**Background**

Shore anglers want to place heavy bait far beyond casting distance. They need a waterproof quadcopter drone that flies the bait and line out, drops it on command and comes back. It will be launched from beaches, rocks and small boats, and it will sometimes come down in the sea.

**Goals**

- Carry 2 kg of bait and release it under full load, on command from the handset.
- Stay in the air for half an hour without bait.
- Float if it lands on water, and still hear its handset while afloat.
- Hold position and return by satellite navigation.
- Let the user change the battery with bare fingers and no tools.
- Let the user take propellers off and put them on without tools. A propeller must not fit a rotor that turns the other way.
- Keep flying under control if the bait release or its wiring fails electrically.

**Constraints**

- Volume: 3,000 aircraft a year.
- Sealing: IP67, in salt water, with sand and spray at every landing.
- Supply: 15.2 V nominal, to suit existing chargers.
- Mass: at most 2.7 kg ready to fly, without bait.
- Size in flight: at most 700 x 700 mm over the turning propellers.
- Size in its carrying case: at most 420 x 420 mm with the propellers off.
- Height standing on the ground: at most 220 mm.
- The bait hangs from a loop of fishing line up to 1 mm thick.
- With the aircraft standing on flat ground, the release must stay at least 15 mm clear of it throughout its movement.

# The design

**What 2 kg of bait asks of four rotors**

I budget 2.28 kg for the aircraft, so it weighs 22 N empty and 42 N with bait. That is 5.6 N and 10.5 N a rotor. A 305 mm propeller sweeps 0.073 m², so ideal hover power is 5.6^1.5 / √(2 × 1.225 × 0.073) = 31 W a rotor. At about 48% overall efficiency, four take 17 A from 15.2 V.

| Propeller | Span with 13 mm between tips | Hover current | Time on 6.5 Ah |
|---|---|---|---|
| 254 mm | 521 mm | 20 A | 19 min |
| **305 mm** | **623 mm** | **17 A** | **23 min** |
| 343 mm, the largest that fits | 699 mm | 15 A | 26 min |

None reaches half an hour. The largest uses up the whole span and needs longer arms. A 10 Ah pack would add about 340 g, raise the current to 21 A and still give only 29 minutes, at the cost of lifting reserve. I take 305 mm and 6.5 Ah, and report the shortfall. Closing it takes both changes at once, and less weight: with a tenth kept for landing, 10 Ah give 18 A for half an hour, which on 343 mm carries 2.28 × (18 / 15)^(2/3) = 2.57 kg. With that pack the pieces may reach 2.4 + 0.34 = 2.74 kg even before longer arms, so they must lose weight first, and a flight must then confirm the time.

A 740 rpm/V outrunner drives each propeller without gearing. Torque is shaft power (80% of the electrical power) over speed:

| Case | Thrust | Speed | Torque needed | Motor gives |
|---|---|---|---|---|
| 2 kg of bait | 10.5 N | 120 rev/s | 167 W × 0.8 / 754 = 0.18 N m | 0.26 rated |
| Full thrust | 16 N | 150 rev/s | 334 W × 0.8 / 942 = 0.28 N m | 0.5 peak |

Four at full thrust give an estimated 65 N, 1.5 times the loaded weight. Two 684 bearings carry each 4 mm shaft.

**A hull that is also the float**

A sealed box with tube arms needs a seal at every arm and floats on a small area. I use two shells that form body, arms and motor pods together. Their outline covers about 550 cm², so 2,280 cm³ of water means 41 mm of draught, and somewhat more because the edges are round. The hatch joint lies 65 mm above the belly.

Strength doesn't set the 3 mm wall. Full thrust bends the arm 65 mm inboard of the motor with about 1 N m, on a section modulus of about 3 cm³: well under 1 MPa. Moulding, sealing and knocks set it.

The shells meet in one plane. A 2 mm cord lies in a groove, and a rib presses it to 1.5 mm. Of the 28 screws, one stands in each pod's middle, so the seal is clamped all round the pod. An O-ring round each screw closes its hole. Gluing would seal as well, but would bury the electronics.

**Battery changes on a wet beach**

Opening 28 screws for each battery is out, so there is a hatch on top. Four winged screws draw a lid onto a 5 mm sponge gasket. Stops on the lid meet the threaded inserts when the sponge is 3 mm thick, so the user can't over-tighten it. The screws stay captive. A 150 mm lanyard takes the opened lid's weight, because its leads have 220 mm between their clips.

The lid's turret lifts compass and satellite aerial away from the battery leads. One radio aerial hangs under the belly for flight. A second lies in the lid, above the water when afloat.

**Propellers that fit one way**

A plain nut needs a tool and accepts either hand. Here a latch under the propeller enters a keyway in the hub, is pushed down against a spring and turned 45 degrees. A push of 1.6 mm frees its 1.2 mm teeth. The lugs stand off-centre, so the other hand doesn't enter. Motor drive holds the latch's flats against the keyway.

The blade's root is 5.6 mm thick, in a hub of 6 mm. At 4.2 mm, full thrust would put an estimated 33 MPa into the root: 25 from bending and 8 from the blade's own pull. At 5.6 mm it is 25 × (4.2 / 5.6)² + 8 × 4.2 / 5.6 = 20 MPa, for about 10 g more on four propellers. The extra height lies on top, which leaves the latch its push. Halfway out, 0.26 N m on a section modulus of 15 mm³, with the pull, makes about 23 MPa.

**Holding bait without loading the servo**

An open hook on a 13 mm crank would load the servo with 19.6 N × 13 mm = 0.25 N m all the way out, against 0.17 N m rated. Instead a 3 mm pin crosses a 4.5 mm notch and rests in the frame on both sides. Bending it takes 19.6 × 4.5 / 4 = 22 N mm, or 8 MPa. The crank draws it 10.8 mm, which clears the notch by 2.8 mm.

Clean friction needs about 0.3 × 19.6 N × 13 mm = 0.08 N m. With salt and tilt I allow 0.25 N m for 0.15 s, half the servo's stall torque.

Splayed legs of 7 mm carbon tube keep the swinging crank 19 mm off the ground.

**Main pieces and how they are made**

| Pieces | Material | Process | What it asks of the shape |
|---|---|---|---|
| Shells | ABS | injection moulded | parting on the seam, drafted bosses |
| Lid, vent cap, lamp lenses | PC | injection moulded | even walls, draft |
| Tray, controller case and cover | ABS | injection moulded | a window under the snap's barb |
| Propellers, release frame, servo case, crank | PA6-GF30 | injection moulded | propeller bore and pin guide reamed |
| Aerial sleeve | TPU | injection moulded | tapered bore |
| Hull gasket; pod pads, feet, lead plugs | silicone; EPDM | pressed | simple partings |
| Hatch gasket, foam pads; thermal pads | foam; silicone | die cut | flat outlines |
| Hub bases | aluminium 6061-T6 | turned | bored from one end |
| Latches | aluminium 6061-T6 | milled | two set-ups |
| Hub plates, backing plates, propeller caps | aluminium 5052-H32 | stamped | flat, rounded corners |
| Heat sinks | aluminium 6063-T6 | extruded, sawn | constant section |
| Leg sockets, hatch screws | stainless 316 | metal injection moulded | threads cut afterwards |
| Link; release pin | stainless 316 | laser cut; turned | flat; plain diameters |

At 3,000 a year the shells justify moulds, and many small parts run to 6,000 or 12,000. Motors, servo, battery, connectors, receiver, switch, membrane, leg tubes, O-rings and standard screws are bought.

**Current, heat and wires in a sealed hull**

Each arm holds a 40 A speed controller on a thermal pad in an aluminium channel. With bait it loses an estimated 1.7 W.

Bait raises the total current to 44 A. Full thrust takes 88 A for seconds, just inside the XT90 plug's 90 A. The battery leads are twisted and kept low, away from the compass. Each arm's feed has an XT30 plug: 11 A with bait and 22 A at full thrust, against 15 A and 30 A peak.

The servo has its own converter and fuse, so a short outside the hull leaves the flight controller powered.

**Closing it, and opening it again**

1. Fit heat sinks, pads, controllers, main board, tray and flight controller into the lower shell.
2. Fit motors and lead plugs to the upper shell.
3. Hold it 80 mm above the lower one, plug in the motors, then close on four dowels. One is thicker, so the shells close one way only.
4. Add the leg sockets, release, legs, hubs, propellers, battery and lid.

To open the hull, first unplug the lid's leads and unclip them and the lanyard from the tray, as the lid doesn't pass the hatch. Then the same plugs part, and nothing is unsoldered.

**Verdicts**

| Target | Verdict |
|---|---|
| 2 kg carried and released | Motor torque met; release under load to be tested |
| Half an hour | Missed: 6.5 Ah / 17 A = 23 min at best |
| Floats, hears its handset | To be tested |
| Satellite position and return | To be tested |
| Battery by hand | Met for winged screws and strap: the sponge's 0.11 MPa × 4,700 mm² / 4 = 130 N a screw, about 0.1 N m to turn; pull of the higher-rated plug to be tested |
| Propellers by hand, one way | Met by shape; latch feel to be tested |
| Release fault | Separate fused supply; to be tested |
| 3,000 a year | Met by the processes chosen |
| IP67, salt and sand | To be tested |
| 15.2 V | Met: 4 cells × 3.8 V |
| 2.7 kg | Met on the 2.28 kg budget; the pieces may reach 2.4 kg, to be weighed |
| 700 mm flying | Met: 623 mm |
| 420 mm in its case | Met: 372 mm |
| 220 mm high | Met: 195 mm |
| 1 mm line | Met: 1.5 mm is free above the pin |
| 15 mm under the release | Met: 19 mm in mid-swing |

I accept the servo's short overload, at half its stall torque. The other weak spots stay open:

- The lid bends between its four screws, so the gasket is squeezed less there. The least squeeze must be worked out before release; if it can't hold back 1 m of water, the lid needs a stiffer skirt or more screws.
- The XT90 has almost no reserve at full thrust. Overheated, it could stop all four motors or start a fire, so a plug pair of higher rating must replace it, in a larger cradle.
- The propeller reaches an estimated 20 MPa at its root and 23 MPa halfway out, in moulded nylon. If a blade breaks, the aircraft falls, so soaked propellers must survive a fatigue run at full thrust; this run holds up release.
- The battery leads still disturb the compass's upright axis, by an estimated 8 µT with bait. In tilted flight that turns the heading, so the flight software must subtract it in step with the current, and a loaded flight must confirm this.

Open points, not yet in the model that follows:

- Battery plug: holds up release. Strap, power button and leads stand close round the XT90's cradle, so the new pair's type, its cradle and the way of its leads must be worked out together.
- Flight time: holds up release until the buyer answers. At 2.4 kg, with a tenth kept for landing, 6.5 × 0.9 / (17 × (2.4 / 2.28)^1.5) = 0.32 h, or 19 minutes, remain of the 23. Are they enough, or must the larger aircraft come first?

design.py (build123d, millimetres) builds the pieces and their assembly, and ends with product, the parts list, where each made piece names the folder of its shop programs. Its other words: bodies: what moves as one, the first standing still; joins: how the copies of a body hold; joints: a tree, each at 0 in the pose drawn; loops: pins that close a linkage; cables: drawn only; order: each copy with the way it comes from, and how far; show: about six seconds of the product at work; carries: the load of its use; yearly: how many are made in a year; spec: the ratings, loads, sizes and flows of such a product; drives: what moves each axis; tools: tool points with their payload; balances: it walks, flies, swims or balances. Part 1 of 3:

FILE: design.py
"""Waterproof fishing quadcopter with a bait release. The nose points to -y.

Heights in the hull count from the seam between the shells. On an arm, r runs outward from the middle and w across.
"""
import math
from functools import cache
from itertools import accumulate

from build123d import *


# ---- hull
SEAM = 104  # the seam above the floor
MOTOR_R = 225  # middle of the hull to a rotor's axis
ARMS = (225, 315, 45, 135)  # the two front arms, then the two rear ones
ARM_HALF = 19  # half an arm's width, over the flange
POD_R = 27  # pod, over the flange
POD_BLEND = 4  # flange, from arm to pod
ARM_END = 216  # where an arm ends inside its pod
WALL = 3
FLANGE = 2  # the flange stands proud of the wall
FLANGE_UP, FLANGE_DOWN = 4.5, 3.5
POD_TOP, POD_BOTTOM = 25, -42.5
RIM, BELLY = 43, -26
DRAFT = 1
# Crown lines: (distance from the middle, height). Shoulders: (degrees round the waist's arc from the arm, width).
TOP_CROWN = ((0, 49), (60, 49), (74, 45.5), (83, 39), (95, 34.5), (112, 30), (132, 25.5), (160, 22.5), (190, 21.5), (220, 21.5))
TOP_SHOULDER = ((0, 15.5), (10, 18), (20, 24), (28, 25), (35, 19), (41, 14), (45, 13))
BOTTOM_CROWN = ((0, -BELLY), (84, -BELLY), (102, 24.3), (118, 22.3), (135, 21.5), (152, 22), (168, 23.7), (186, 26.5), (204, 29), (220, 30))
BOTTOM_SHOULDER = ((0, 15), (10, 16.5), (20, 19), (30, 21), (45, 22))
TOP_SHAPE, BOTTOM_SHAPE = (2.1, 0.09), (2.5, 0.06)  # a shoulder's fullness (2 is an ellipse) and the lean of its wall
POD_BOWL = ((1.6, -16, 0), (4.9, -29, 0.3), (9.8, -38, 0.75))  # drawn in by, at height, and the share of the wall that lies upward there
GROOVE_W, GROOVE_DEEP, CORD = 2.6, 2.5, 2  # hull seal
RIB_W, RIB_H, RIB_LEAD = 1.8, 1, 17  # presses the cord to three quarters; its sloping flanks find the groove from 0.7 off
RELIEF, RELIEF_IN = 2.5, 3.6  # the upper flange is cored behind its rib
SEAL_IN = 2.5  # flange's edge to the seal's middle
SCREW_IN = 8  # flange's edge to the hull screws
SCREW_TURNS, SCREW_R = (45, 21, -21), 163  # hull screws: degrees round the waist's arc, and a pair on the arm
POD_SCREWS = ((204, 0), (MOTOR_R, 0))  # one in the pod's neck, and one in its middle, which clamps the seal all round it and takes the thrust
POD_PAD_D, POD_PAD_H, POD_PAD_STEM = 12, 1.2, 5  # rubber pad that shuts the middle screw's well
DOWEL_TURN, DOWEL_IN, DOWEL_L = 33, 7, 5  # four dowels lead the shells together before the rib meets its groove
DOWEL_D, KEY_DOWEL_D, DOWEL_PLAY = 3, 4, 0.3  # the first is thicker, so that the shells close one way only
GATE_R, GATE_TILT, GATE_D, GATE_DEEP = 100, 15, 10, 1.9
WEB_T, ARM_WEBS, BELLY_WEB = 1.6, (13.5, -11), -19.2  # ribs across the arms and on the belly: how thick, and the heights of their free edges
WELL_D, WELL_FLOOR = 6, -4.2
RING_D, RING_CORD, RING_DEEP = 3, 1.5, 1.2  # O-ring round each hull screw and motor screw, squeezed by a fifth
RING_ROOM = RING_D + 2 * RING_CORD + 0.4
PILOT, SMALL_PILOT = 2.3, 1.75  # for thread-forming screws 2.9 and 2.2
RING_PIP_D, RING_GRIP = 1.6, 0.1  # four pips in each hull screw's pocket grip its O-ring while the shells are closed
PILOT_DEEP, WAIST_PILOT_DEEP, POD_PILOT_DEEP = 12.5, 24, 19.5  # the upper shell's bosses are cored up to its wall

# ---- hatch
LID_AF, LID_CORNER, LID_WALL = 142, 16, 2.5
OPENING_AF, OPENING_W, OPENING_CORNER = 118, 114, 8  # toward the arms, and at the screws, where the ledge is wider
LEDGE = 39  # seat of the hatch gasket, which is stuck to it
LEDGE_LIP_T, LEDGE_LIP_H = 1.3, 2.4  # a lip round the opening backs the gasket's inner edge
GASKET_T, GASKET_SQUEEZED = 5, 3
GASKET_PLAY, GASKET_HOLE = 0.1, 7.2  # round the lip, and round the lid's stops: 3 of sponge stand inside each hole
LID_Z = LEDGE + GASKET_SQUEEZED
LID_FLANGE, LID_STOP_D, LID_STOP_LEAD = 3, 6.6, 0.3
SKIRT_T, SKIRT_DEEP, SKIRT_PLAY, SKIRT_LEAD = 1.6, 8, 0.4, 0.6  # stiffens the lid between its screws, and centres it before its stops reach the gasket
SKIRT_NOTCH, SKIRT_SHORT = 66, 3  # how wide it is cut back over the battery's ends, and what is left there
SCOOP_D, SCOOP_LEAN = 19, 35  # room for the fingers round each screw
FIELD, FIELD_DEEP = ((29, 7.5), (62, 18.5)), 0.3  # the roof's four sunk fields: (distance from the middle, half their width)
LOCK_R = 65  # hatch screws from the middle
TURRET_D, TURRET_FOOT, TURRET_TOP = 44, 19.5, 46  # heights above the lid's underside
VENT_D, VENT_SPOKE, MEMBRANE_D = 23, 1.5, 29  # 3.5 cm2 of membrane are open, so that the barometer lags by 0.7 s
VENT_POST_R, VENT_POST_D, CAP_D, CAP_GAP = 16, 2, 35, 0.8
CAP_WINDOW_R, CAP_WINDOW_W, CAP_WINDOW_ARC = 9, 4, 36  # four windows show the membrane, and let it be rinsed
KEY_R, KEY_W, KEY_T = 60, 2, 4.6  # the lid's key, on the skirt's front left flat: turned wrongly, lid and compass stand too high for the screws
LOCK_COLLAR_D, LOCK_COLLAR_H, LOCK_NECK, LOCK_L = 11, 1.5, 7, 12
LOCK_LIP = 1.5  # a tapped lip in the lid keeps each screw captive by its neck
LOCK_RING_D = 6  # an O-ring in a groove of the lid seals each collar, so that no water runs down the screw
LOCK_SEAT = LEDGE - 1  # the inserts lie so low that a screw's thread has left them 0.5 before it meets that lip
LOCK_WING_H, LOCK_WING_T, LOCK_EYE = 12, 2.4, 6.6
INSERT_D, INSERT_L, INSERT_HOLE = 5, 6, 4.7  # M4 heat-set insert, and the floor of its tapered hole
LID_POST, TRAY_POST, CLIP_POST_D = (0, -36, 4), (28, -34, 19.5), 5.8  # the ends of the two posts that carry the lid's lanyard and the clips for its leads
CLIP_BORE, CLIP_W, CLIP_T, CLIP_REACH, LANYARD_D = 2.7, 6.4, 1, 7, 1

# ---- arms
MOTOR_CEILING = POD_TOP - RING_DEEP - WALL  # a full wall is left under the O-rings
MOTOR_HOLES = ((12.5, 0), (-12.5, 0), (0, 9.5), (0, -9.5))  # 4 x M3 on the 19 x 25 cross of 35 mm motors
PLUG_R, PLUG_L, PLUG_W, PLUG_SEAT, PLUG_WAY = 186, 15, 10, 17.5, 1.4  # rubber plug for the motor's leads
PLUG_OVER = 0.7  # the free plug is so much longer and wider than its hole
LEAD_D, LEAD_PITCH, LEAD_SLOPE, LEAD_SLEEVE = 2, 2.8, 33, 0.4
PLUG_TALL, BEND = 4, 3.15  # the rubber plug's height, and the radius of a lead's bends in diameters
LAMP_R, LENS_D, LENS_SEAT, LENS_H = 186, 8, -22, 6
LEG_R, LEG_SEAT, LEG_SPLAY = 112.5, -19.5, 28
LEG_D, LEG_BORE, LEG_L, LEG_MOUTH, LEG_PLATE = 7, 5, 74, 14.5, 2
LEG_BOSS_X, LEG_POCKET = 3.6, 6  # the socket's boss, and the depth of the core in it
STUD_THREAD, STUD_COLLAR, STUD_SPIGOT, STUD_POINT = 8, 1.5, 12, 0.5
FOOT_D, FOOT_L, FOOT_BULB = 14.6, 22, 11.5
LEG_SCREWS = ((-13, 8), (-13, -8), (16.5, 0))  # from where the leg's axis meets its seat
ESC_R, ESC_Z = 116, -6.8  # speed controllers
ESC_X, ESC_W = (-28, 46), 26  # on the board, x runs inward along the arm
ESC_HOLES = tuple((x, y) for x in (-25, 43) for y in (-9.8, 9.8))
SINK_X, SINK_W, SINK_H, SINK_WALL, SINK_FLOOR = (-7, 40.4), 29.2, 22, 1, 1.2  # the channel that cools each controller
SINK_PAD_T, SINK_PAD_SQUEEZED, SINK_PAD_OVER = 2, 1.8, 0.2  # the pad insulates the whole floor, and stands over its ends
SINK_Z = ESC_Z - SINK_PAD_SQUEEZED - SINK_FLOOR  # it lies on the bosses of the leg's screws, on a rest, and on the posts for its own two screws
SINK_REST, SINK_SCREWS, SINK_HOLE, SINK_SCREW_HEAD = (119, -8), ((119, 8), (88, -8)), 2.4, 3.8  # the heads lie flush, under the pad
TAIL, SINK_RELIEF = 0.8, 4  # soldered ends are clipped to this under the boards, and the channel's floor has a hole under each

# ---- belly
PAD_X, PAD_Y, PAD_Z = (-46, 22), (-26, 14), -28.5  # pad for the release
RELEASE_SCREWS = ((-38.5, -19), (14, -19))
AERIAL_ARM, AERIAL_R, AERIAL_TILT, AERIAL_D, AERIAL_L = 45, 82, 14, 7, 38
AERIAL_SEAT, AERIAL_SEAL, AERIAL_BOSS = 5, 2, 10  # along the aerial from the belly: the sleeve's end, its seal's length, the boss's top
AERIAL_LEAD, AERIAL_WAY = 1.1, 2  # the coaxial lead, and its hole in the boss
LABEL_AT, LABEL_SIZE, LABEL_DEEP = (0, 25.5), (44, 17), 0.3  # recess for the rating label
BUTTON_AT, BUTTON_D = (-21, 44.5), 12
SOCKET_AT, SOCKET_D = (0, 49), 10
PANEL_LAND = 0.4  # flat seats for their O-rings and nuts, on both sides of the wall
PANEL_HOLES, PANEL_Z, PANEL_T = ((BUTTON_AT, BUTTON_D), (SOCKET_AT, SOCKET_D)), BELLY - PANEL_LAND, WALL + 2 * PANEL_LAND
BOARD_Z, BOARD_T = -17, 1.6
TRAY_SCREWS = tuple((x, y) for x in (-44, 44) for y in (-16, 20))
TRAY_BOSS_FOOT = BELLY + 0.2  # their bosses and the web between them run down past the floor of the pad's hollow
BOARD_SCREWS, BOARD_REST = ((-21, 59), (21, 59), (-27, -58), (27, -58)), (0, -50)  # two screws and a rest hold the board under the gyro

# ---- motor 3509, hub and propeller; heights above the pod's top
BELL_D, BELL_LOW, BELL_TOP, BELL_WEB = 42, 5.3, 25, 20.5
STATOR_D, STATOR_H, STATOR_Z, SLOTS, POLES = 35, 9, 8.5, 12, 14
MOTOR_BASE, MOTOR_THREAD, SHAFT_D, SHAFT_TOP = 4.5, 5.2, 4, 40.2
LEAD_HIGH = POD_TOP + MOTOR_BASE - 1.5  # where the leads leave the motor, above the seam
BEARING_D, BEARING_W, BEARING_ZS = 9, 4, (2.6, 15)  # 684
BACKING_D, BACKING_T = 33, 1.5
HUB_D, HUB_H, HUB_BORE, HUB_FLOOR, HUB_SCREW_R = 28.5, 9, 19, 1.8, 11.4
HUB_PLATE_T, HUB_HOLE, HUB_SINK = 2, 2.2, 4.5
HUB_DRAIN = 1.5
LATCH_D, LATCH_W, LATCH_H, LATCH_LUG_H, LATCH_TURN = 14, 8, 6.6, 3, 45  # the twist lock: 1.6 of push frees teeth of 1.2
LUG_R, LUG_Y, TOOTH_Y, TOOTH_H = 9.1, (-1.5, LATCH_W / 2), (0.1, 2.3), 1.2  # the lugs stand to one side of the latch, which gives it a hand
LATCH_ROOT, LATCH_EDGE, LATCH_PLAY = 0.8, 0.4, 0.15
SPRING_D, SPRING_WIRE, SPRING_COILS, SPRING_FREE = 6, 0.6, 2.5, 7.5  # 7 N as fitted, 10.5 N to free the teeth
SPRING_SEAT_D, SPRING_Z = 5.8, 1  # grips the spring's end coil when the propeller is off
PROP_HUB_D, PROP_HUB_H, PROP_CAP_T, PROP_SCREW_R = 24, 6, 2.5, 4.6  # the screws reach 3.5 into the latch
PROP_HOLE, PROP_SINK = 2.7, 5.6
PROP_BORE = 4.03  # reamed: it centres the propeller on the shaft within 0.02, and on the balancing mandrel
PROP_R, PROP_PITCH, PROP_LAND = 152.5, 107, 0.8  # 12 x 4.2 inch
# The root flares into the hub and is 18 x 5.6: 13 MPa with 2 kg of bait, 20 MPa at full thrust; thicker than a laminate's
PROP_CHORD = ((6, 20), (17, 18), (25, 20.5), (36, 27), (50, 30.5), (75, 27.5), (100, 23.5), (125, 18.5), (143, 14), (150, 9.5), (154, 4))
PROP_THICK = ((6, 5.6), (24, 5.6), (50, 3), (75, 2.3), (100, 1.8), (153, 1.2))
PROP_TWIST = ((12.5, 0), (34, 1), (153, 1))  # the share of the full pitch angle
PROP_STATIONS = (6, 9, 12, 16, 21, 27, 34, 42, 52, 64, 78, 93, 108, 122, 133, 141, 146, 149.5, 152.4)
PROP_TURNS, PROP_HANDS = (45, 33, 36, -54), (1, -1, 1, -1)

BATTERY_L, BATTERY_W, BATTERY_H, BATTERY_Y = 110, 58, 46, 2
TRAY_FOOT, TRAY_WALL, TRAY_RIM, TRAY_PAD, TRAY_SEAT = 2.9, 2, 10, 3, -0.8
STRAP_W, STRAP_T = 20, 1.2
MAIN_AF, MAIN_CORNER = 128, 36
XT90_AT, XT90_L, XT90_W, XT90_PITCH, XT90_H = (20, 46.5), 21, 10, 10.9, 17  # where its leads are soldered to the main board, and its sizes
XT90_STOWED, XT90_PLUG_H = (-14, 40, 10), 11  # the pair snaps into a cradle low behind the battery, on edge, and lifts out of the hatch on its leads
CRADLE_L, CRADLE_BACK, CRADLE_FINGER, CRADLE_BARB, CRADLE_PLAY = 26, 28, 11, 0.7, 0.1
PACK_LEAD_D, PACK_LEAD_AT = 4.4, (46, 30)  # 12 AWG, and where it leaves the pack's rear face
FEED_R, SIGNAL_PLUG = 60, (34, 38.5)  # on the main board, toward each arm
XT30_L, XT30_W, XT30_PITCH, XT30_HOLE = 10.2, 5.2, 5, 1.8  # each arm's feed ends in an XT30 plug
XT30_BASE, XT30_NOSE, XT30_PLUG_H, XT30_CUP = 4, 6, 7.5, 3
XT90_HOLE, SOCKET_WINDOW = 3.5, 14
CORE_D, PLUG_H, LATCHED_H = 0.8, 3, 4.2  # 28 AWG cores in JST SH plugs; button and release have latched JST GH plugs
PLUG_PITCH = 1  # JST SH
LINK_PLUG, BUTTON_PLUG, SERVO_PLUG = (-27, -46.5), (-30.5, 52.5), (-11.5, 57.5)
ESC_FEEDS, FEED_HOLE = ((37.5, 0), (31, 0)), 2.15  # plus and minus on the controller
PHASE_X, PHASE_PITCH, PHASE_HOLE = 10.5, 7, 2.4
PHASE_L, PHASE_W, PHASE_LIFT, PHASE_H, PHASE_PLUG_H = 22, 8, 1.5, 12, 8  # the motor's socket stands on its pins over the transistors
ESC_SIGNAL, ESC_LAMP = (-18, 9.3), (-18, -9.3)
CASE_AT, CASE_L, CASE_W, CASE_WALL = (0, -49), 46, 32, 1.5
# Four pads of open-cell foam (50 kPa) carry the controller's 23 g at 36 Hz, and pass under a quarter of the rotors' beat of 85 to 90 Hz in hover
CASE_FOAM, FOAM_SIDE, FOAM_PITCH = 6, 6, (32, 18)
WEIGHT_T, WEIGHT_PLAY = 1.2, 0.3  # 10 g of them are a plate in the case's floor
CASE_POST, CASE_LID = 6.5, 6.2
FC_L, FC_W, FC_HOLES = 41, 27, ((-17.3, -10.3), (17.3, 10.3))
FC_LINK, FC_GPS, FC_RADIO, FC_PAIR, FC_LAMP = (-16.6, 3), (16.6, 1.3), (16.6, -8), (-8, -9.5), (8, 10.5)
GPS_D, GPS_Z, GPS_HOLES, GPS_PLUG, GPS_FEED, PATCH = 35, 34, ((-14.2, 0), (13.7, 3.7)), (0, -12), (1.7, 0), 20  # the odd hole clocks the compass
RECEIVER = (9, 36, 20)
TOP_AERIAL, TOP_AERIAL_R = (30, 8, 0.3), 40  # the receiver's second aerial is stuck into the lid, 35 above the waterline

# ---- bait release, seen from the front: x and y from the servo's axis, z forward from the frame's face
RELEASE_AT = (-14.5, -13, -46.5)
FRAME_T, FRAME_LEFT, FRAME_RIGHT, FRAME_LOW, FRAME_FRONT = 2.5, -13.7, 32.5, -18, 9.9
TONGUE_X, TONGUE_T, TONGUE_FRONT, TONGUE_HOLE = (-28.5, 33.5), 3, 10.5, 4.4
SERVO_X, SERVO_W, SERVO_Z, SERVO_EAR = (-8, 24), 20, (-23.4, 1), 2
SERVO_HOLES = tuple((x, y) for x in (-11, 27) for y in (-7, 7))
SPLINE_D, HORN_R, HORN_FLAT = 5.9, 9.5, 4.2  # 25-tooth spline of standard servos
GUIDE_H, GUIDE_X, NOTCH_X = 4.5, (-8.5, 14.5), (5.5, 10)
CASE_RIGHT, CASE_BACK, CASE_Y, CASE_SKIN = 43.2, -25.2, (-12.2, 14.6), 1.6
CASE_WINDOW = ((3, 24), (-6, 6))  # in the case's back: passes the servo's plug, and drains the case
CRANK_R, CRANK_L, CRANK_FOOT, CRANK_T, CRANK_LEAN, CRANK_SWING = 13, 35, 17.5, 2.5, 12, 60
LINK_L, LINK_W, LINK_T, LINK_EYE, LINK_PLAY, PIVOT_D = 15, 6, 1.2, 3.3, 0.3, 3
PIN_Y, PIN_Z, PIN_D, PIN_L, PIN_HEAD_D, PIN_HEAD_L = -16, 1.6, 3, 25.4, 4.6, 6
PIVOT_SHANK, PIVOT_SHOULDER, PIVOT_HEAD_D, PIVOT_HEAD_H = 4.2, 2.4, 4.5, 0.7
PIVOT_HOLE, PIVOT_PRESS, PIN_POINT = 2, 0.02, 0.6

UP = (Align.CENTER, Align.CENTER, Align.MIN)
DOWN = (Align.CENTER, Align.CENTER, Align.MAX)
CUT = Mode.SUBTRACT


def sin(degrees):
    return math.sin(math.radians(degrees))


def cos(degrees):
    return math.cos(math.radians(degrees))


def tan(degrees):
    return math.tan(math.radians(degrees))


def ring_of(radius, count, start=0):
    return [(radius * cos(start + 360 * k / count), radius * sin(start + 360 * k / count)) for k in range(count)]


def post(d, z0, z1, draft=0.0, mode=Mode.ADD):
    """A boss, pin or hole of diameter d at z0, which widens by the draft on its way to z1."""
    far = d / 2 + abs(z1 - z0) * tan(draft)
    with Locations((0, 0, min(z0, z1))):
        if draft:
            Cone(*((d / 2, far) if z1 > z0 else (far, d / 2)), abs(z1 - z0), align=UP, mode=mode)
        else:
            Cylinder(d / 2, abs(z1 - z0), align=UP, mode=mode)


def turned(*outline, rounds=()):
    """A solid of revolution about z through the points (radius, z); rounds: (a point's index, radius)."""
    with BuildPart() as body:
        with BuildSketch(Plane.XZ) as profile:
            Polygon(*outline, align=None)
            for k, radius in rounds:
                fillet(profile.vertices().sort_by_distance((*outline[k], 0))[0], radius)
        revolve(axis=Axis.Z)
    return body.part


def span(xs, ys, radius=0.0, mode=Mode.ADD):
    """A rectangle between two x and two y."""
    with Locations((sum(xs) / 2, sum(ys) / 2)):
        if radius:
            RectangleRounded(xs[1] - xs[0], ys[1] - ys[0], radius, mode=mode)
        else:
            Rectangle(xs[1] - xs[0], ys[1] - ys[0], mode=mode)


def octagon(flats, corner):
    with BuildSketch() as outline:
        RegularPolygon(flats / 2, 8, major_radius=False, rotation=22.5)
        fillet(outline.vertices(), corner)
    return outline.sketch


def hatch_opening(more=0.0):
    with BuildSketch() as outline:
        Rectangle(OPENING_W + 2 * more, OPENING_W + 2 * more)
        Rectangle(OPENING_AF + 2 * more, OPENING_AF + 2 * more, rotation=45, mode=Mode.INTERSECT)
        fillet(outline.vertices(), OPENING_CORNER + more)
    return outline.sketch


def corners_of(outline):
    edges = list(outline.order_edges())
    return [outline.vertices().sort_by_distance(b @ 0)[0] for a, b in zip(edges, edges[1:] + edges[:1]) if (a % 1).get_angle(b % 0) > 5]


def along(rows, x):
    """The value at x on a smooth curve through rows (x, value) that never overshoots them and is level at both ends."""
    rates = [(b[1] - a[1]) / (b[0] - a[0]) for a, b in zip(rows, rows[1:])]
    slopes = [0, *(2 * p * q / (p + q) if p * q > 0 else 0 for p, q in zip(rates, rates[1:])), 0]
    k = max(i for i in range(len(rates)) if rows[i][0] <= x or i == 0)
    (x0, a), (x1, b) = rows[k], rows[k + 1]
    h, t = x1 - x0, min((x - x0) / (x1 - x0), 1)
    return (1 + 2 * t) * (1 - t) ** 2 * a + t * (1 - t) ** 2 * h * slopes[k] + t * t * (3 - 2 * t) * b + t * t * (t - 1) * h * slopes[k + 1]


# ================================================================ hull: one quarter is built with its arm along x, and repeated

ARC_AT = MOTOR_R * cos(45)  # the waist's arcs are centred as far out as the rotors, halfway between the arms
ARC_R = ARC_AT - ARM_HALF


def in_waist(turn, inset):
    """The place so many degrees round the waist's arc from the arm, and so far inside the flange's edge."""
    return ARC_AT - (ARC_R + inset) * sin(abs(turn)), math.copysign(ARC_AT - (ARC_R + inset) * cos(turn), turn)


SIDE_SCREWS = [in_waist(turn, SCREW_IN) for turn in SCREW_TURNS[1:]] + [(SCREW_R, side * (ARM_HALF - SCREW_IN)) for side in (1, -1)]
WAIST_SCREWS = [in_waist(side * SCREW_TURNS[0], SCREW_IN) for side in (1, -1)]  # each is shared with the next quarter
HULL_SCREWS = [WAIST_SCREWS[0], *SIDE_SCREWS, *POD_SCREWS]
QUARTER_SCREWS = [*HULL_SCREWS, WAIST_SCREWS[1]]
DOWEL = in_waist(DOWEL_TURN, DOWEL_IN)
KEY_DOWEL = Rot(0, 0, ARMS[0]) * Pos(*DOWEL)
ESC = Pos(ESC_R, 0, ESC_Z) * Rot(0, 0, 180)
ESC_POSTS = [(ESC_R - x, -y) for x, y in ESC_HOLES]
TOP_GATE = Pos(GATE_R, 0, along(TOP_CROWN, GATE_R)) * Rot(0, GATE_TILT, 0)
BELLY_GATE = Pos(0, 0, PAD_Z) * Rot(180, 0, 0)
AERIAL = Rot(0, 0, AERIAL_ARM) * Pos(AERIAL_R, 0, BELLY) * Rot(0, -AERIAL_TILT, 0)
DRILL_POINT = tan(31)  # of its radius


def on_arms(*spots, z=0):
    """The places (r, w) on each of the four arms."""
    return [Rot(0, 0, arm) * Pos(r, w, z) for arm in ARMS for r, w in spots]


def plan(inset=0.0):
    """The seam's outline, inset from the flange's edge: four arcs that run into straight arms and round pods."""
    half, pod, blend = ARM_HALF - inset, POD_R - inset, POD_BLEND + inset
    neck = math.degrees(math.asin((half + blend) / (pod + blend)))
    start, meet = MOTOR_R - (pod + blend) * cos(neck), (MOTOR_R - pod * cos(neck), pod * sin(neck))
    with BuildSketch() as outline:
        with BuildLine():
            for arm in (0, 90, 180, 270):
                spot = lambda r, w: Vector(r, w).rotate(Axis.Z, arm)
                RadiusArc(spot(ARC_AT, half), spot(half, ARC_AT), ARC_R + inset)
                ThreePointArc(spot(*meet), spot(MOTOR_R + pod, 0), spot(meet[0], -meet[1]))
                for side in (1, -1):
                    Line(spot(ARC_AT, side * half), spot(start, side * half))
                    RadiusArc(spot(start, side * half), spot(meet[0], side * meet[1]), -side * blend)
        make_face()
    face = outline.face()
    return face if face.normal_at().Z > 0 else -face


def quarter_of(shape):
    return shape & Solid.make_box(2 * MOTOR_R, 2 * MOTOR_R, 4 * RIM, Plane((0, 0, -2 * RIM), (1, -1, 0)))


def four_of(quarter):
    first, *others = (quarter.mirror(Plane.XZ).mirror(Plane((0, 0, 0), z_dir=(-sin(arm / 2), cos(arm / 2), 0))) for arm in ARMS)  # two mirrors make a turn
    return first.fuse(*others, glue=True)


def hull_section(r, turn, side, inset):
    """Half a section of the hull, square to the seam: a shoulder that rises from the flange, and a deck that runs on to the arm's middle."""
    crown, shoulder, full, lean = (TOP_CROWN, TOP_SHOULDER, *TOP_SHAPE) if side > 0 else (BOTTOM_CROWN, BOTTOM_SHOULDER, *BOTTOM_SHAPE)
    edge, inward = Vector(r - ARC_R * sin(turn), ARC_AT - ARC_R * cos(turn)), Vector(-sin(turn), -cos(turn))
    foot, knee, middle = FLANGE + inset, FLANGE + along(shoulder, turn), ARC_AT / cos(turn) - ARC_R
    low = -1 if inset else 1  # the room is open past the seam; the skin starts inside the flange

    def point(s, share):
        p = edge + inward * s
        far = sum(abs(p.X * cos(a) + p.Y * sin(a)) ** 20 for a in (0, 45, 90, 135)) ** (1 / 20)  # the crown follows the hatch's eight sides
        slope = (along(crown, far + 4) - along(crown, max(far - 4, 0))) / 8
        return p + Vector(0, 0, side * (low + (along(crown, far) - inset * math.hypot(1, slope) - low) * share))

    leaning, fine = lean * (abs(point(knee, 1).Z) - low), []
    for angle in range(0, 91, 3):
        size = (abs(cos(angle)) ** full + sin(angle) ** full) ** (1 / full)
        fine.append(point(foot + leaning * sin(angle) / size + (knee - foot - leaning) * (1 - cos(angle) / size), sin(angle) / size))
    fine += [point(knee + (middle - knee) * k / 20, 1) for k in range(1, 21)]
    line = Wire.make_polygon(fine, close=False)
    poles = [line @ share for share in (0, 1 / 54, *(k / 18 for k in range(1, 18)), 53 / 54, 1)]  # evenly spread, for a calm surface
    return Edge.make_bspline(poles, [0, 0, 0, *range(19), 18, 18, 18], 3)


def arm_body(side, inset=0):
    """A quarter of the hull above (1) or below (-1) the seam: its one side is lofted from the waist to the pod, and mirrored."""
    stations = [(ARC_AT, 45 - 3.75 * k) for k in range(12)] + [(ARC_AT + (ARM_END - ARC_AT) * k / 6, 0) for k in range(7)]
    sections = [hull_section(r, turn, side, inset) for r, turn in stations]
    waist, end = sections[0], sections[-1]
    middle, corner = Vector(0, 0, (waist @ 0).Z), end @ 0
    half = [*Shell.make_loft([Wire([s]) for s in sections]).faces(), Face(Wire([waist, Edge.make_line(waist @ 1, middle), Edge.make_line(middle, waist @ 0)]))]
    faces = [*half, *(face.mirror(Plane.XZ) for face in half)]
    faces.append(Face(Wire([end, end.mirror(Plane.XZ), Edge.make_line(corner, (corner.X, -corner.Y, corner.Z))])))
    floor = Face(Wire([e for face in faces for e in face.edges() if all(abs((e @ t).Z - middle.Z) < 1e-4 for t in (0, 0.5, 1))]))
    return Solid(Shell([*faces, floor])).fix()


def flange(side):
    """The bead along the seam, with a slope that runs into the wall."""
    high, slope = (FLANGE_UP, 45) if side > 0 else (FLANGE_DOWN, 55)
    with BuildPart() as bead:
        extrude(plan() if side > 0 else -plan(), amount=high, taper=2)
        extrude(bead.faces().sort_by(Axis.Z)[-1 if side > 0 else 0], amount=(FLANGE + 2.5) / tan(slope), taper=slope)
    return quarter_of(bead.part)


def seam_band(width, z0, z1, middle=SEAL_IN):
    """A band of that width along the seam, so far inside the flange's edge."""
    with BuildPart() as band:
        with BuildSketch(Plane.XY.offset(z0)):
            add(plan(middle - width / 2))
            add(plan(middle + width / 2), mode=CUT)
        extrude(amount=z1 - z0)
    return quarter_of(band.part)


def seal_rib():
    """The rib that presses the cord; it narrows toward its tip."""
    with BuildPart() as rib:
        extrude(-plan(SEAL_IN - RIB_W / 2), amount=RIB_H, taper=RIB_LEAD)
        extrude(Pos(0, 0, -RIB_H) * plan(SEAL_IN + RIB_W / 2 - RIB_H * tan(RIB_LEAD)), amount=RIB_H, taper=RIB_LEAD, mode=CUT)
    return quarter_of(rib.part)


def dowel(d):
    """It hangs from z = 0, and has a lead-in."""
    return turned((0, 0), (d / 2, 0), (d / 2 - 0.05, 1.5 - DOWEL_L), (d / 2 - 0.6, -DOWEL_L), (0, -DOWEL_L))


def dowel_hole(d, deep):
    r = (d + DOWEL_PLAY) / 2
    return turned((0, 0.5), (r + 0.4, 0.5), (r + 0.4, 0), (r, -0.4), (r - 0.1, -deep), (0, -deep))


def gate_dimple():
    """What a drill's point leaves where it takes off a sprue; z = 0 is the skin."""
    r = GATE_D / 2
    return turned((0, -GATE_DEEP), (r, r * DRILL_POINT - GATE_DEEP), (r, WALL), (0, WALL))


def gate_lens():
    """It keeps the wall behind that dimple."""
    r = GATE_D / 2
    return turned((0, -WALL - 1.2), (1.5, -WALL - 1.2), (r + 1, 0.6 - WALL), (0, 0.6 - WALL))


def lid_key(play=0.0):
    """The key under the lid, or with play its notch in the hatch's ledge; z = 0 is the lid's underside."""
    with BuildPart() as key:
        with BuildSketch(Plane.XY.offset(SKIRT_LEAD - SKIRT_DEEP).rotated((0, 0, ARMS[0]))):
            with Locations((KEY_R - 4 * play, 0)):
                RectangleRounded(KEY_T + 10 * play, KEY_W + 2 * play, 0.8)
        extrude(amount=SKIRT_DEEP + LID_FLANGE + 1, taper=-0.6)
    return key.part


def upper_pod(inset=0):
    r, low, top = POD_R - FLANGE - inset, -1 if inset else 1, MOTOR_CEILING if inset else POD_TOP
    side = [(r + 0.2, low), (r, 6), (r - 0.3, top - 11), (r - 0.5, top - 6.5), (r - 0.8, top - 4.2 + inset / 2), (r - 5.4 + inset, top - 0.3), (r - 7 + inset, top)]
    with BuildPart() as pod:
        with BuildSketch(Plane.XZ):
            with BuildLine():
                add(Edge.make_bspline(side, [0, 0, 0, 0, 3, 5, 6, 7, 7, 7, 7], 3))
                Polyline(side[-1], (0, top), (0, low), side[0])
            make_face()
        revolve(axis=Axis.Z)
    return pod.part


def lower_pod(inset=0):
    r, top, tip = POD_R - FLANGE - inset + 0.3, 1 if inset else -1, (8 - inset / 3, POD_BOTTOM + inset)
    with BuildPart() as pod:
        with BuildSketch(Plane.XZ):
            with BuildLine():
                Spline((r, top), *((r - less + inset * up / 2, z + inset * up) for less, z, up in POD_BOWL), tip, tangents=((-0.05, -1), (-1, -0.3)))
                Polyline(tip, (0, tip[1]), (0, top), (r, top))
            make_face()
        revolve(axis=Axis.Z)
    return pod.part


def arm_with_pod(side):
    with BuildPart() as arm:
        add(arm_body(side))
        with Locations((MOTOR_R, 0)):
            add(upper_pod() if side > 0 else lower_pod())
        fillet([edge for edge in arm.edges(Select.NEW) if abs(edge.center().Z) > 1.5], POD_BLEND + FLANGE)
    return arm.part


def leg_plate(more=0.0):
    """Outline of a leg socket's plate."""
    (back, half), _, (nose, _) = LEG_SCREWS
    with BuildSketch() as outline:
        Polygon((back, -half), (nose, -2), (nose, 2), (back, half), align=None)
        offset(amount=4 + more)
    return outline.sketch


def arm_web(z0, z1):
    """A rib across the arm between two screw bosses; its free edge lies at z0."""
    with BuildPart() as web:
        with BuildSketch(Plane((SCREW_R, 0, z0))):
            Rectangle(WEB_T, 2 * (ARM_HALF - SCREW_IN))
        extrude(amount=z1 - z0, taper=-0.6)
    return web.part


@cache
def upper_skin():
    """A quarter of the upper shell as a full body, with all that is formed from outside."""
    with BuildPart() as skin:
        add(arm_with_pod(1))
        split(bisect_by=Plane.XY.offset(RIM), keep=Keep.BOTTOM)
        with Locations((MOTOR_R, 0)):
            with Locations(*MOTOR_HOLES):
                post(RING_ROOM, POD_TOP - RING_DEEP, POD_TOP + 1, mode=CUT)
                post(3.4, POD_TOP, MOTOR_CEILING - 1, mode=CUT)
        add(flange(1))
        add(seal_rib())
        with Locations(DOWEL):
            add(dowel(DOWEL_D))
        with BuildSketch(Plane.XY.offset(LEDGE)):  # step for the gasket and the lid
            add(octagon(LID_AF + 0.6, LID_CORNER + 0.3))
        extrude(amount=RIM - LEDGE + 1, taper=-DRAFT, mode=CUT)
        with BuildSketch(Plane.XY.offset(LEDGE)):  # the lip inside the gasket
            add(hatch_opening(LEDGE_LIP_T), rotation=45)
        add(quarter_of(extrude(amount=LEDGE_LIP_H, taper=DRAFT, mode=Mode.PRIVATE)))
        with BuildSketch(Plane.XY.offset(LEDGE - WALL - 1)):
            add(hatch_opening(), rotation=45)
        extrude(amount=WALL + LEDGE_LIP_H + 2, taper=-DRAFT, mode=CUT)
        with Locations(*ring_of(LOCK_R, 4, 45)):
            post(INSERT_HOLE, LOCK_SEAT - INSERT_L - 1, LOCK_SEAT, 0.6, CUT)
            post(LID_STOP_D + 0.5, LOCK_SEAT, LEDGE, DRAFT, CUT)
        with BuildSketch(Plane.XY.offset(PLUG_SEAT - 1)):
            with Locations((PLUG_R, 0)):
                RectangleRounded(PLUG_L, PLUG_W, 3)
        extrude(amount=7, taper=-DRAFT, mode=CUT)
    return skin.part


@cache
def upper_room():
    """The room in that quarter, less its ledge, seats and bosses."""
    with BuildPart() as room:
        add(arm_body(1, WALL))
        with Locations((MOTOR_R, 0)):
            add(upper_pod(WALL))
        add(seam_band(WALL, -0.5, RELIEF, RELIEF_IN + WALL / 2))
        with BuildSketch(Plane.XY.offset(LEDGE - WALL)):
            add(octagon(LID_AF + 6, LID_CORNER + 3))
        extrude(amount=20, taper=-30, mode=CUT)
        with Locations(*ring_of(LOCK_R, 4, 45)):
            post(9.5, LOCK_SEAT - INSERT_L - 2.8, LEDGE, DRAFT, CUT)
        with BuildSketch(Plane.XY.offset(PLUG_SEAT)):
            with Locations((PLUG_R, 0)):
                RectangleRounded(PLUG_L + 4, PLUG_W + 4, 5)
        extrude(amount=4, taper=-10, mode=CUT)
        with Locations(*QUARTER_SCREWS):
            post(6.8, 0, RIM, 0.6, CUT)
        add(arm_web(ARM_WEBS[0], POD_TOP), mode=CUT)
        with Locations(DOWEL):
            post(KEY_DOWEL_D + 0.6, -1, RIM, 0.6, CUT)
        with Locations(TOP_GATE):
            add(gate_lens(), mode=CUT)
        for spots, deep in ((SIDE_SCREWS, PILOT_DEEP), (WAIST_SCREWS, WAIST_PILOT_DEEP), (POD_SCREWS, POD_PILOT_DEEP)):
            with Locations(*spots):
                post(PILOT + 0.15, -1, deep, -0.6)
    return quarter_of(room.part)


def key_notch():
    return Pos(0, 0, LID_Z) * lid_key(0.5)


def make_upper_shell():
    with BuildPart() as shell:
        add(four_of(upper_skin() - upper_room() - TOP_GATE * gate_dimple()))
        with Locations(KEY_DOWEL):
            add(dowel(KEY_DOWEL_D))
        add(key_notch(), mode=CUT)
    return shell.part


@cache
def lower_skin():
    """A quarter of the lower shell as a full body, with all that is formed from outside."""
    with BuildPart() as skin:
        add(arm_with_pod(-1))
        add(flange(-1))
        with Locations(*QUARTER_SCREWS):
            post(WELL_D, WELL_FLOOR, POD_BOTTOM, 0.8, CUT)
            post(3.1, WELL_FLOOR, 0, mode=CUT)
        with BuildSketch(Plane.XY.offset(LEG_SEAT)):
            with Locations((LEG_R, 0)):
                add(leg_plate(0.3))
        extrude(amount=-8, taper=-3, mode=CUT)
        with Locations(*((LEG_R + r, w) for r, w in LEG_SCREWS)):
            post(PILOT, LEG_SEAT, LEG_SEAT + 8, mode=CUT)
        with Locations((LAMP_R, 0)):
            post(LENS_D + 0.1, LENS_SEAT + 1, POD_BOTTOM, 0.6, CUT)
    return skin.part


@cache
def lower_room():
    """The room in that quarter, less its seats and bosses."""
    with BuildPart() as room:
        add(arm_body(-1, WALL))
        with Locations((MOTOR_R, 0)):
            add(lower_pod(WALL))
        with BuildSketch(Plane.XY.offset(LEG_SEAT + WALL)):
            with Locations((LEG_R, 0)):
                add(leg_plate(2))
        extrude(amount=-8, taper=-20, mode=CUT)
        with Locations(*((LEG_R + r, w) for r, w in LEG_SCREWS)):
            post(5.8, SINK_Z, LEG_SEAT, DRAFT, CUT)
        with Locations(SINK_REST):
            post(3, SINK_Z, BELLY, DRAFT, CUT)
        with Locations(*SINK_SCREWS):
            post(4.6, SINK_Z, BELLY, 0.6, CUT)
            post(SMALL_PILOT, SINK_Z, SINK_Z - 6.3)
        with Locations((LAMP_R, 0)):
            post(LENS_D + 4.5, LENS_SEAT, POD_BOTTOM, DRAFT, CUT)
        with Locations(*ESC_POSTS):
            post(4.6, ESC_Z, BELLY, 0.6, CUT)
            post(SMALL_PILOT, ESC_Z, ESC_Z - 7)
        add(arm_web(ARM_WEBS[1], BELLY), mode=CUT)
        with Locations(*QUARTER_SCREWS):
            post(9.6, 0, POD_BOTTOM, 0.6, CUT)
            post(RING_ROOM, -RING_DEEP, 0.5)
            with Locations(*ring_of(RING_D / 2 + RING_CORD - RING_GRIP + RING_PIP_D / 2, 4)):
                post(RING_PIP_D, -RING_DEEP, 0, mode=CUT)
        with Locations(DOWEL):
            post(KEY_DOWEL_D + 3, 0, BELLY, 0.6, CUT)
            add(dowel_hole(DOWEL_D, 2 * DOWEL_L))
        add(seam_band(GROOVE_W, -GROOVE_DEEP, 0.5))
    return quarter_of(room.part)


def release_pad(inset=0):
    """The raised pad under the belly, or the hollow in it."""
    with BuildPart() as pad:
        with BuildSketch(Plane.XY.offset(PAD_Z + inset)):
            with Locations((sum(PAD_X) / 2, sum(PAD_Y) / 2)):
                RectangleRounded(PAD_X[1] - PAD_X[0] - 1.4 * inset, PAD_Y[1] - PAD_Y[0] - 1.4 * inset, 4 - 0.7 * inset)
        extrude(amount=WALL, taper=-20)
    return pad.part


@cache
def belly():
    """What differs from quarter to quarter: the pads and the hollow, the bosses inside, and the holes from inside and from outside."""
    with BuildPart() as pads:
        add(release_pad())
        for at, d in PANEL_HOLES:
            with Locations(at):
                post(d + 5, PANEL_Z, BELLY + 1, 15)
    with BuildPart() as bosses:
        with Locations(tuple((AERIAL * Pos(0, 0, AERIAL_SEAT)).position)[:2]):
            post(AERIAL_D + 5.5, BELLY + 1.5, BELLY + AERIAL_BOSS + 3, -DRAFT)
        split(bisect_by=Plane(AERIAL).offset(AERIAL_BOSS), keep=Keep.BOTTOM)
        with Locations(BELLY_GATE):
            add(gate_lens())
        for at, d in PANEL_HOLES:
            with Locations(at):
                post(d + 5, PANEL_Z + PANEL_T, BELLY + WALL - 1, 15)
        with Locations(BOARD_REST):
            post(3.5, BOARD_Z, BELLY + 1, DRAFT)
        with Locations(*RELEASE_SCREWS):
            post(9.5, PAD_Z + INSERT_L + 2.2, PAD_Z + 1, DRAFT)
        for spots, foot in ((TRAY_SCREWS, TRAY_BOSS_FOOT), (BOARD_SCREWS, BELLY + 1)):
            with Locations(*spots):
                post(6, BOARD_Z, foot, DRAFT)
        (left, front), _, _, (right, rear) = TRAY_SCREWS
        with BuildSketch(Plane((0, (front + rear) / 2, BELLY_WEB))):  # ties the release's bosses to the tray's
            Rectangle(right - left + WEB_T, rear - front + WEB_T)
            Rectangle(right - left - WEB_T, rear - front - WEB_T, mode=CUT)
        extrude(amount=TRAY_BOSS_FOOT - BELLY_WEB, taper=-DRAFT)
    with BuildPart() as pilots:
        with Locations(*TRAY_SCREWS, *BOARD_SCREWS):
            post(PILOT, BOARD_Z + 0.5, BOARD_Z - 7.1)
        with Locations(KEY_DOWEL):
            add(dowel_hole(KEY_DOWEL_D, DOWEL_L + 1))
    with BuildPart() as holes:
        with Locations(*RELEASE_SCREWS):
            post(INSERT_HOLE, PAD_Z + INSERT_L + 0.7, PAD_Z - 0.5, 0.6)
        for at, d in PANEL_HOLES:
            with Locations(at):
                post(d + 0.2, BELLY - 1, BELLY + WALL + 1)
        with BuildSketch(Plane((*LABEL_AT, BELLY + LABEL_DEEP))):
            RectangleRounded(*LABEL_SIZE, 3)
        extrude(amount=-1)
    return pads.part, release_pad(WALL), bosses.part, pilots.part, holes.part


def aerial_socket():
    """Blind but for the lead's way, so that the sleeve is no part of the watertight hull."""
    r, way, floor = AERIAL_D / 2, AERIAL_WAY / 2, AERIAL_SEAT + AERIAL_SEAL
    return AERIAL * turned((0, -4), (r, -4), (r, floor), (way, floor + (r - way) * DRILL_POINT), (way, AERIAL_BOSS + 1), (0, AERIAL_BOSS + 1))


def make_lower_shell():
    pads, hollow, bosses, pilots, holes = belly()
    with BuildPart() as shell:
        add(four_of(lower_skin() - lower_room()))
        add(pads)
        add(hollow, mode=CUT)
        add(bosses)
        add([pilots, holes, aerial_socket(), BELLY_GATE * gate_dimple()], mode=CUT)
    return shell.part


def make_hull_gasket():
    with BuildPart() as gasket:
        line = plan(SEAL_IN).outer_wire()
        with BuildSketch(Plane(line @ 0, z_dir=line % 0)):
            Circle(CORD / 2)
        sweep(path=line)
    return gasket.part


def make_lead_plug():
    """Pressed into the arm's top, it squeezes the rubber beside the motor's three leads by a seventh. Its flange, on z = 0, is bedded in sealant."""
    with BuildPart() as plug:
        with BuildSketch():
            RectangleRounded(PLUG_L + PLUG_OVER, PLUG_W + PLUG_OVER, 3 + PLUG_OVER / 2)
        extrude(amount=PLUG_TALL, taper=-DRAFT)
        chamfer(plug.faces().sort_by(Axis.Z)[-1].edges(), 0.6)  # lead-in
        with BuildSketch():
            RectangleRounded(PLUG_L + 3.4, PLUG_W + 3.4, 4.7)
        extrude(amount=-1.2)
        add(lead_ways(), mode=CUT)
    return plug.part


def lead_ways(length=30):
    way = Vector(cos(LEAD_SLOPE), 0, sin(LEAD_SLOPE))
    return [Solid.make_cylinder(LEAD_D / 2, length, Plane(Vector(0, k * LEAD_PITCH, PLUG_WAY) - way * length / 2, z_dir=way)) for k in (-1, 0, 1)]


def make_lead_sleeve():
    """Shrunk flat over the three leads from the rubber plug to the motor; its origin is the plug's."""
    high, wide = LEAD_HIGH - PLUG_SEAT, 2 * LEAD_PITCH + LEAD_D
    with BuildPart() as sleeve:
        with BuildLine(Plane.XZ) as route:
            FilletPolyline((0, PLUG_WAY), ((high - PLUG_WAY) / tan(LEAD_SLOPE), high), (MOTOR_R - BELL_D / 2 - PLUG_R, high), radius=BEND * LEAD_D)
        with BuildSketch(Plane((0, 0, PLUG_WAY), x_dir=(0, 1, 0), z_dir=(cos(LEAD_SLOPE), 0, sin(LEAD_SLOPE)))):
            SlotOverall(wide + 2 * LEAD_SLEEVE, LEAD_D + 2 * LEAD_SLEEVE)
            SlotOverall(wide, LEAD_D, mode=CUT)
        sweep(path=route.line)
        split(bisect_by=Plane.XY.offset(PLUG_TALL), keep=Keep.TOP)
    return sleeve.part


def make_pod_pad():
    """Its stem is pressed into the well; z = 0 is the pod's tip."""
    stem = WELL_D / 2 + (WELL_FLOOR - POD_BOTTOM) * tan(0.8) + 0.2
    with BuildPart() as pad:
        add(turned((0, -POD_PAD_H), (POD_PAD_D / 2, -POD_PAD_H), (POD_PAD_D / 2, 0), (stem, 0), (stem, POD_PAD_STEM - 1), (stem - 0.6, POD_PAD_STEM), (0, POD_PAD_STEM), rounds=((1, 0.9),)))
        post(3, 1, POD_PAD_STEM, DRAFT, CUT)
    return pad.part


def make_lamp_lens():
    with BuildPart() as lens:
        add(turned((0, -LENS_H), (LENS_D / 2 - 0.05, -LENS_H), (LENS_D / 2, 0), (5.5, 0), (5.5, 1.2), (0, 1.2), rounds=((1, 2.5),)))
        post(3.1, 1.2, 1.6 - LENS_H, mode=CUT)  # takes a 3 mm lamp
    return lens.part

def make_aerial_sleeve():
    """Soft, so that it bends aside when it is knocked."""
    r = AERIAL_D / 2 + 0.1
    with BuildPart() as sleeve:
        add(turned((0, -AERIAL_L), (r - 0.45, -AERIAL_L), (r, AERIAL_SEAT - 0.6), (r - 0.4, AERIAL_SEAT), (0, AERIAL_SEAT), rounds=((1, 1.8),)))
        post(3.5, 1.6 - AERIAL_L, AERIAL_SEAT, 0.55, CUT)
    return sleeve.part


def make_aerial_seal():
    """Pressed into the socket ahead of the sleeve, it closes on the lead."""
    with BuildPart() as seal:
        post(AERIAL_D + 0.8, 0, AERIAL_SEAL)
        post(AERIAL_LEAD, 0, AERIAL_SEAL, mode=CUT)
    return seal.part


# ================================================================ legs

LEG_AXIS = Rot(0, -LEG_SPLAY, 0)  # its -z runs down the leg
FOOT_TIP = (SEAM + LEG_SEAT - 2 * sin(LEG_SPLAY) - 3 * (1 - cos(LEG_SPLAY))) / cos(LEG_SPLAY)  # along the leg, so that the rounded sole meets the floor
FOOT_SOLE = FOOT_TIP - LEG_MOUTH - STUD_COLLAR - LEG_L


def leg_socket_blank():
    with BuildPart() as socket:
        extrude(leg_plate(), amount=LEG_PLATE, dir=(0, 0, -1), taper=2)
        with BuildSketch(Plane.XY.offset(0.5 - LEG_PLATE)):
            with Locations((LEG_BOSS_X, 0)):
                Ellipse(8, 6.2)
        with BuildSketch(Plane(LEG_AXIS).offset(-LEG_MOUTH)):
            Circle(4.7)
        loft(ruled=True)
        with BuildSketch(Plane((LEG_BOSS_X, 0, -LEG_POCKET))):
            SlotOverall(7.4, 5.8)
        extrude(amount=LEG_POCKET, taper=-12, mode=CUT)
    return socket.part


def make_leg_socket():
    with BuildPart() as socket:
        add(leg_socket_blank())
        with Locations(*LEG_SCREWS):
            post(3.2, 0, -LEG_PLATE, mode=CUT)
        with Locations(LEG_AXIS):
            post(5, -4, -LEG_MOUTH, mode=CUT)  # M5
    return socket.part


def make_leg_stud():
    with BuildPart() as stud:
        post(LEG_D, 0, -STUD_COLLAR)
        post(LEG_BORE - 0.1, -STUD_COLLAR, -STUD_COLLAR - STUD_SPIGOT)
        post(4.48, 0, 1)
        post(5, 1, STUD_THREAD)  # M5
        chamfer(stud.edges().sort_by(Axis.Z)[0], STUD_POINT)
    return stud.part


def make_leg_tube():
    with BuildPart() as tube:
        post(LEG_D, 0, -LEG_L)
        post(LEG_BORE, 0, -LEG_L, mode=CUT)
    return tube.part


def make_foot():
    r = FOOT_D / 2
    with BuildPart() as foot:
        add(turned((0, 0), (5, 0), (5.2, 4.5), (r - 0.2, 7), (r, FOOT_BULB), (r - 0.3, 15), (5.9, 18), (5.8, FOOT_L), (0, FOOT_L), rounds=((1, 3), (3, 3), (5, 4), (7, 0.8))))
        post(LEG_D - 0.3, FOOT_SOLE, FOOT_L, mode=CUT)
        post(LEG_D - 0.3, FOOT_L - 0.8, FOOT_L, 30, CUT)
    return foot.part


# ================================================================ hatch

def make_hatch_gasket():
    with BuildPart() as gasket:
        with BuildSketch():
            add(octagon(LID_AF - 0.4, LID_CORNER - 0.2))
            add(hatch_opening(LEDGE_LIP_T + GASKET_PLAY), mode=CUT)
            with Locations(*ring_of(LOCK_R, 4)):
                Circle(GASKET_HOLE / 2, mode=CUT)
            with PolarLocations(KEY_R - 2, 4, ARMS[0]):  # clear of the lid's key, whichever way it is laid
                RectangleRounded(KEY_T + 5.5, KEY_W + 2, 1, mode=CUT)
        extrude(amount=GASKET_T)
    return gasket.part


def roof_line(inset=0):
    """The foot and the top of the roof's slope, each as (width across the flats, height); with an inset, of its inside."""
    drop = inset * 1.06
    return (LID_AF - 7 - 3 * bool(inset), LID_FLANGE - drop + 0.55 * bool(inset)), (TURRET_D - 13, TURRET_FOOT + 2.5 - drop)


def lid_roof(inset=0):
    """The eight-sided roof with its turret, less the four scoops for the screws; with an inset, the room under it."""
    r = TURRET_D / 2 - inset
    with BuildPart() as roof:
        for (flats, z), corner in zip(roof_line(inset), (LID_CORNER - 3, 8)):
            with BuildSketch(Plane.XY.offset(z)):
                add(octagon(flats, corner))
        loft(ruled=True)
        if inset:
            extrude(roof.faces().sort_by(Axis.Z)[0], amount=2, taper=-DRAFT)
        add(turned((0, 12), (r + 0.2, 12), (r - 1, TURRET_TOP - inset), (0, TURRET_TOP - inset), rounds=((2, 3.5 - inset),)))
        with Locations(*ring_of(LOCK_R, 4)):
            low = -2 if inset else LID_FLANGE  # the scoop's wall is as thick as the roof
            post(SCOOP_D + 2 * inset / cos(SCOOP_LEAN) - 2 * (LID_FLANGE - low) * tan(SCOOP_LEAN), low, TURRET_FOOT, SCOOP_LEAN, CUT)
    return roof.part


def roof_at(r, inset=0):
    """The place on the roof's slope toward +x, so far from the middle, with its z square to the slope; and that slope."""
    (foot, low), (top, high) = roof_line(inset)
    slope = math.degrees(math.atan2(high - low, (foot - top) / 2))
    return Pos(r, 0, low + (foot / 2 - r) * tan(slope)) * Rot(0, slope, 0), slope


def roof_field():
    (near, narrow), (far, wide) = FIELD
    place, slope = roof_at(near)
    with BuildPart() as field:
        with BuildSketch(Plane(place).offset(-FIELD_DEEP)) as outline:
            Polygon((0, -narrow), ((far - near) / cos(slope), -wide), ((far - near) / cos(slope), wide), (0, narrow), align=None)
            fillet(outline.vertices(), 4)
        extrude(amount=2 * FIELD_DEEP, taper=-40)
    return field.part


@cache
def lid_skirt():
    """A ring that hangs from the roof into the opening."""
    with BuildPart() as skirt:
        with BuildSketch(Plane.XY.offset(-SKIRT_DEEP)):
            add(hatch_opening(-SKIRT_PLAY))
        extrude(amount=SKIRT_DEEP + TURRET_FOOT, taper=-0.6)
        chamfer(skirt.faces().sort_by(Axis.Z)[0].edges(), SKIRT_LEAD - 0.1)
        with BuildSketch(Plane.XY.offset(-SKIRT_DEEP)):
            add(hatch_opening(-SKIRT_PLAY - SKIRT_T))
        extrude(amount=SKIRT_DEEP + TURRET_FOOT, taper=0.6, mode=CUT)
        with BuildSketch(Plane.YZ):
            with Locations((BATTERY_Y, -SKIRT_SHORT)):
                Trapezoid(SKIRT_NOTCH + 2 * SKIRT_DEEP, SKIRT_DEEP, 45, align=(Align.CENTER, Align.MAX))
        extrude(amount=LID_AF, both=True, mode=CUT)
    return skirt.part


@cache
def lid_skin():
    with BuildPart() as skin:
        extrude(octagon(LID_AF, LID_CORNER), amount=LID_FLANGE, taper=2)
        add(lid_roof())
        with Locations(*ring_of(LOCK_R, 4)):
            stop, tip = LID_STOP_D / 2, LOCK_SEAT - LID_Z  # bears on the insert, and so sets the gasket's squeeze
            add(turned((0, 0), (stop, 0), (stop - 0.05, tip + 2 * LID_STOP_LEAD), (stop - LID_STOP_LEAD, tip), (0, tip)))
        with BuildSketch(Plane.XY.offset(LID_FLANGE - RING_DEEP)):
            with Locations(*ring_of(LOCK_R, 4)):
                Circle(LOCK_RING_D / 2 + RING_CORD + 0.4)
                Circle(LOCK_RING_D / 2, mode=CUT)
        extrude(amount=RING_DEEP, mode=CUT)
        with PolarLocations(0, 4, 45):
            add(roof_field(), mode=CUT)
        add(lid_skirt().split(Plane.XY.offset(1), Keep.BOTTOM))
        add(lid_key())
        with BuildSketch(Plane.XY.offset(TURRET_TOP)) as vent:
            Circle(VENT_D / 2)
            for turn in (0, 90):
                Rectangle(VENT_D + 1, VENT_SPOKE, rotation=turn, mode=CUT)
            fillet(vent.vertices(), 1)
        extrude(amount=-LID_WALL - 0.3, mode=CUT)
        with Locations(*ring_of(VENT_POST_R, 4, 45)):
            post(VENT_POST_D + 0.1, TURRET_TOP, TURRET_TOP - 1, mode=CUT)
    return skin.part


@cache
def lid_room():
    with BuildPart() as room:
        add(lid_roof(LID_WALL))
        add([lid_skirt(), lid_key()], mode=CUT)
        with Locations(LID_POST):
            post(CLIP_POST_D, 0, TURRET_FOOT, DRAFT, CUT)
            post(PILOT + 0.15, 0, 7.8)
        with Locations(*ring_of(LOCK_R, 4)):
            post(4.3, LOCK_SEAT - LID_Z, LID_FLANGE - LOCK_LIP)
        with Locations(*((x, -y) for x, y in GPS_HOLES)):  # the board hangs face down
            post(4.4, GPS_Z, TURRET_TOP, DRAFT, CUT)
            post(SMALL_PILOT + 0.1, GPS_Z, GPS_Z + 7)
    return room.part


def make_lid():
    with BuildPart() as lid:
        add(lid_skin())
        add(lid_room(), mode=CUT)
        with Locations(*ring_of(LOCK_R, 4)):
            post(4, LID_FLANGE - LOCK_LIP, LID_FLANGE, mode=CUT)  # M4
    return lid.part


def make_vent_cap():
    """It stands on four posts over the membrane, so that air gets in under its rim."""
    with BuildPart() as cap:
        add(turned((0, 0), (CAP_D / 2, 0), (CAP_D / 2, 0.9), (CAP_D / 2 - 4, 1.9), (0, 1.9), rounds=((3, 8),)))
        with Locations(*ring_of(VENT_POST_R, 4, 45)):
            post(VENT_POST_D, 0, -CAP_GAP - 1)
        with BuildSketch():
            for turn in (45, 135, 225, 315):
                SlotArc(Edge.make_circle(CAP_WINDOW_R, start_angle=turn - CAP_WINDOW_ARC / 2, end_angle=turn + CAP_WINDOW_ARC / 2), CAP_WINDOW_W)
        extrude(amount=LID_WALL, mode=CUT)
    return cap.part


def make_vent_membrane():
    with BuildPart() as membrane:
        post(MEMBRANE_D, 0, 0.3)
    return membrane.part


def make_cable_clip():
    """Closed on its leads, which run along y; the screw stands at the origin."""
    r = CLIP_BORE / 2 + CLIP_T
    with BuildPart() as clip:
        with BuildSketch(Plane.XZ):
            span((-CLIP_REACH, CLIP_W / 2), (0, 2 * CLIP_T))
            with Locations((-CLIP_REACH, r)):
                Circle(r)
                Circle(CLIP_BORE / 2, mode=CUT)
        extrude(amount=CLIP_W / 2, both=True)
        fillet(clip.edges().filter_by(Axis.Z).group_by(Axis.X)[-1], 2.5)
        post(3.2, 0, 2 * CLIP_T, mode=CUT)
    return clip.part


def hatch_screw_head():
    with BuildPart() as head:
        with BuildSketch(Plane.XZ) as wing:
            Polygon((-3.6, 1), (3.6, 1), (6.6, LOCK_WING_H), (-6.6, LOCK_WING_H), align=None)
            fillet(wing.vertices().group_by(Axis.Y)[-1], 3.4)
            with Locations((0, LOCK_WING_H - 5)):
                Circle(LOCK_EYE / 2, mode=CUT)
        extrude(amount=LOCK_WING_T / 2, both=True)
        post(LOCK_COLLAR_D, 0, LOCK_COLLAR_H)
    return head.part


def make_hatch_screw():
    with BuildPart() as screw:
        add(hatch_screw_head())
        add(turned((0, 0), (1.5, 0), (1.5, -LOCK_NECK), (2, -LOCK_NECK - 0.5), (2, 0.5 - LOCK_L), (1.5, -LOCK_L), (0, -LOCK_L)))  # M4; the neck runs free in the lid's lip
    return screw.part


# ================================================================ motor: a bought unit, drawn with what is in it

TUBE_D = BEARING_D + 3
MAGNET_R = STATOR_D / 2 + 0.3
HUB_SCREWS = ring_of(HUB_SCREW_R, 4)


def make_motor_base():
    with BuildPart() as base:
        add(turned((0, 0), (17.5, 0), (BELL_D / 2 - 0.5, 2.2), (BELL_D / 2 - 0.5, MOTOR_BASE), (0, MOTOR_BASE)))
        with BuildSketch():
            with PolarLocations(19.8, 8, 22.5):  # drains
                SlotOverall(7.5, 4.6, rotation=90)
        extrude(amount=MOTOR_BASE, mode=CUT)
        with Locations((-19, 0, MOTOR_BASE)):  # way out for the leads
            Box(8, 3 * LEAD_PITCH + 0.4, 3.1, align=DOWN, mode=CUT)
        post(TUBE_D, MOTOR_BASE, BEARING_ZS[1] + BEARING_W)
        post(BEARING_D - 1.4, 0, BELL_TOP, mode=CUT)
        post(BEARING_D, 0, BEARING_ZS[0] + BEARING_W, mode=CUT)
        post(BEARING_D, BEARING_ZS[1], BELL_TOP, mode=CUT)
        with Locations(*MOTOR_HOLES):  # blind, so that no water runs down the threads
            post(5.4, MOTOR_BASE, MOTOR_THREAD + 1)
            post(3, 0, MOTOR_THREAD, mode=CUT)
    return base.part
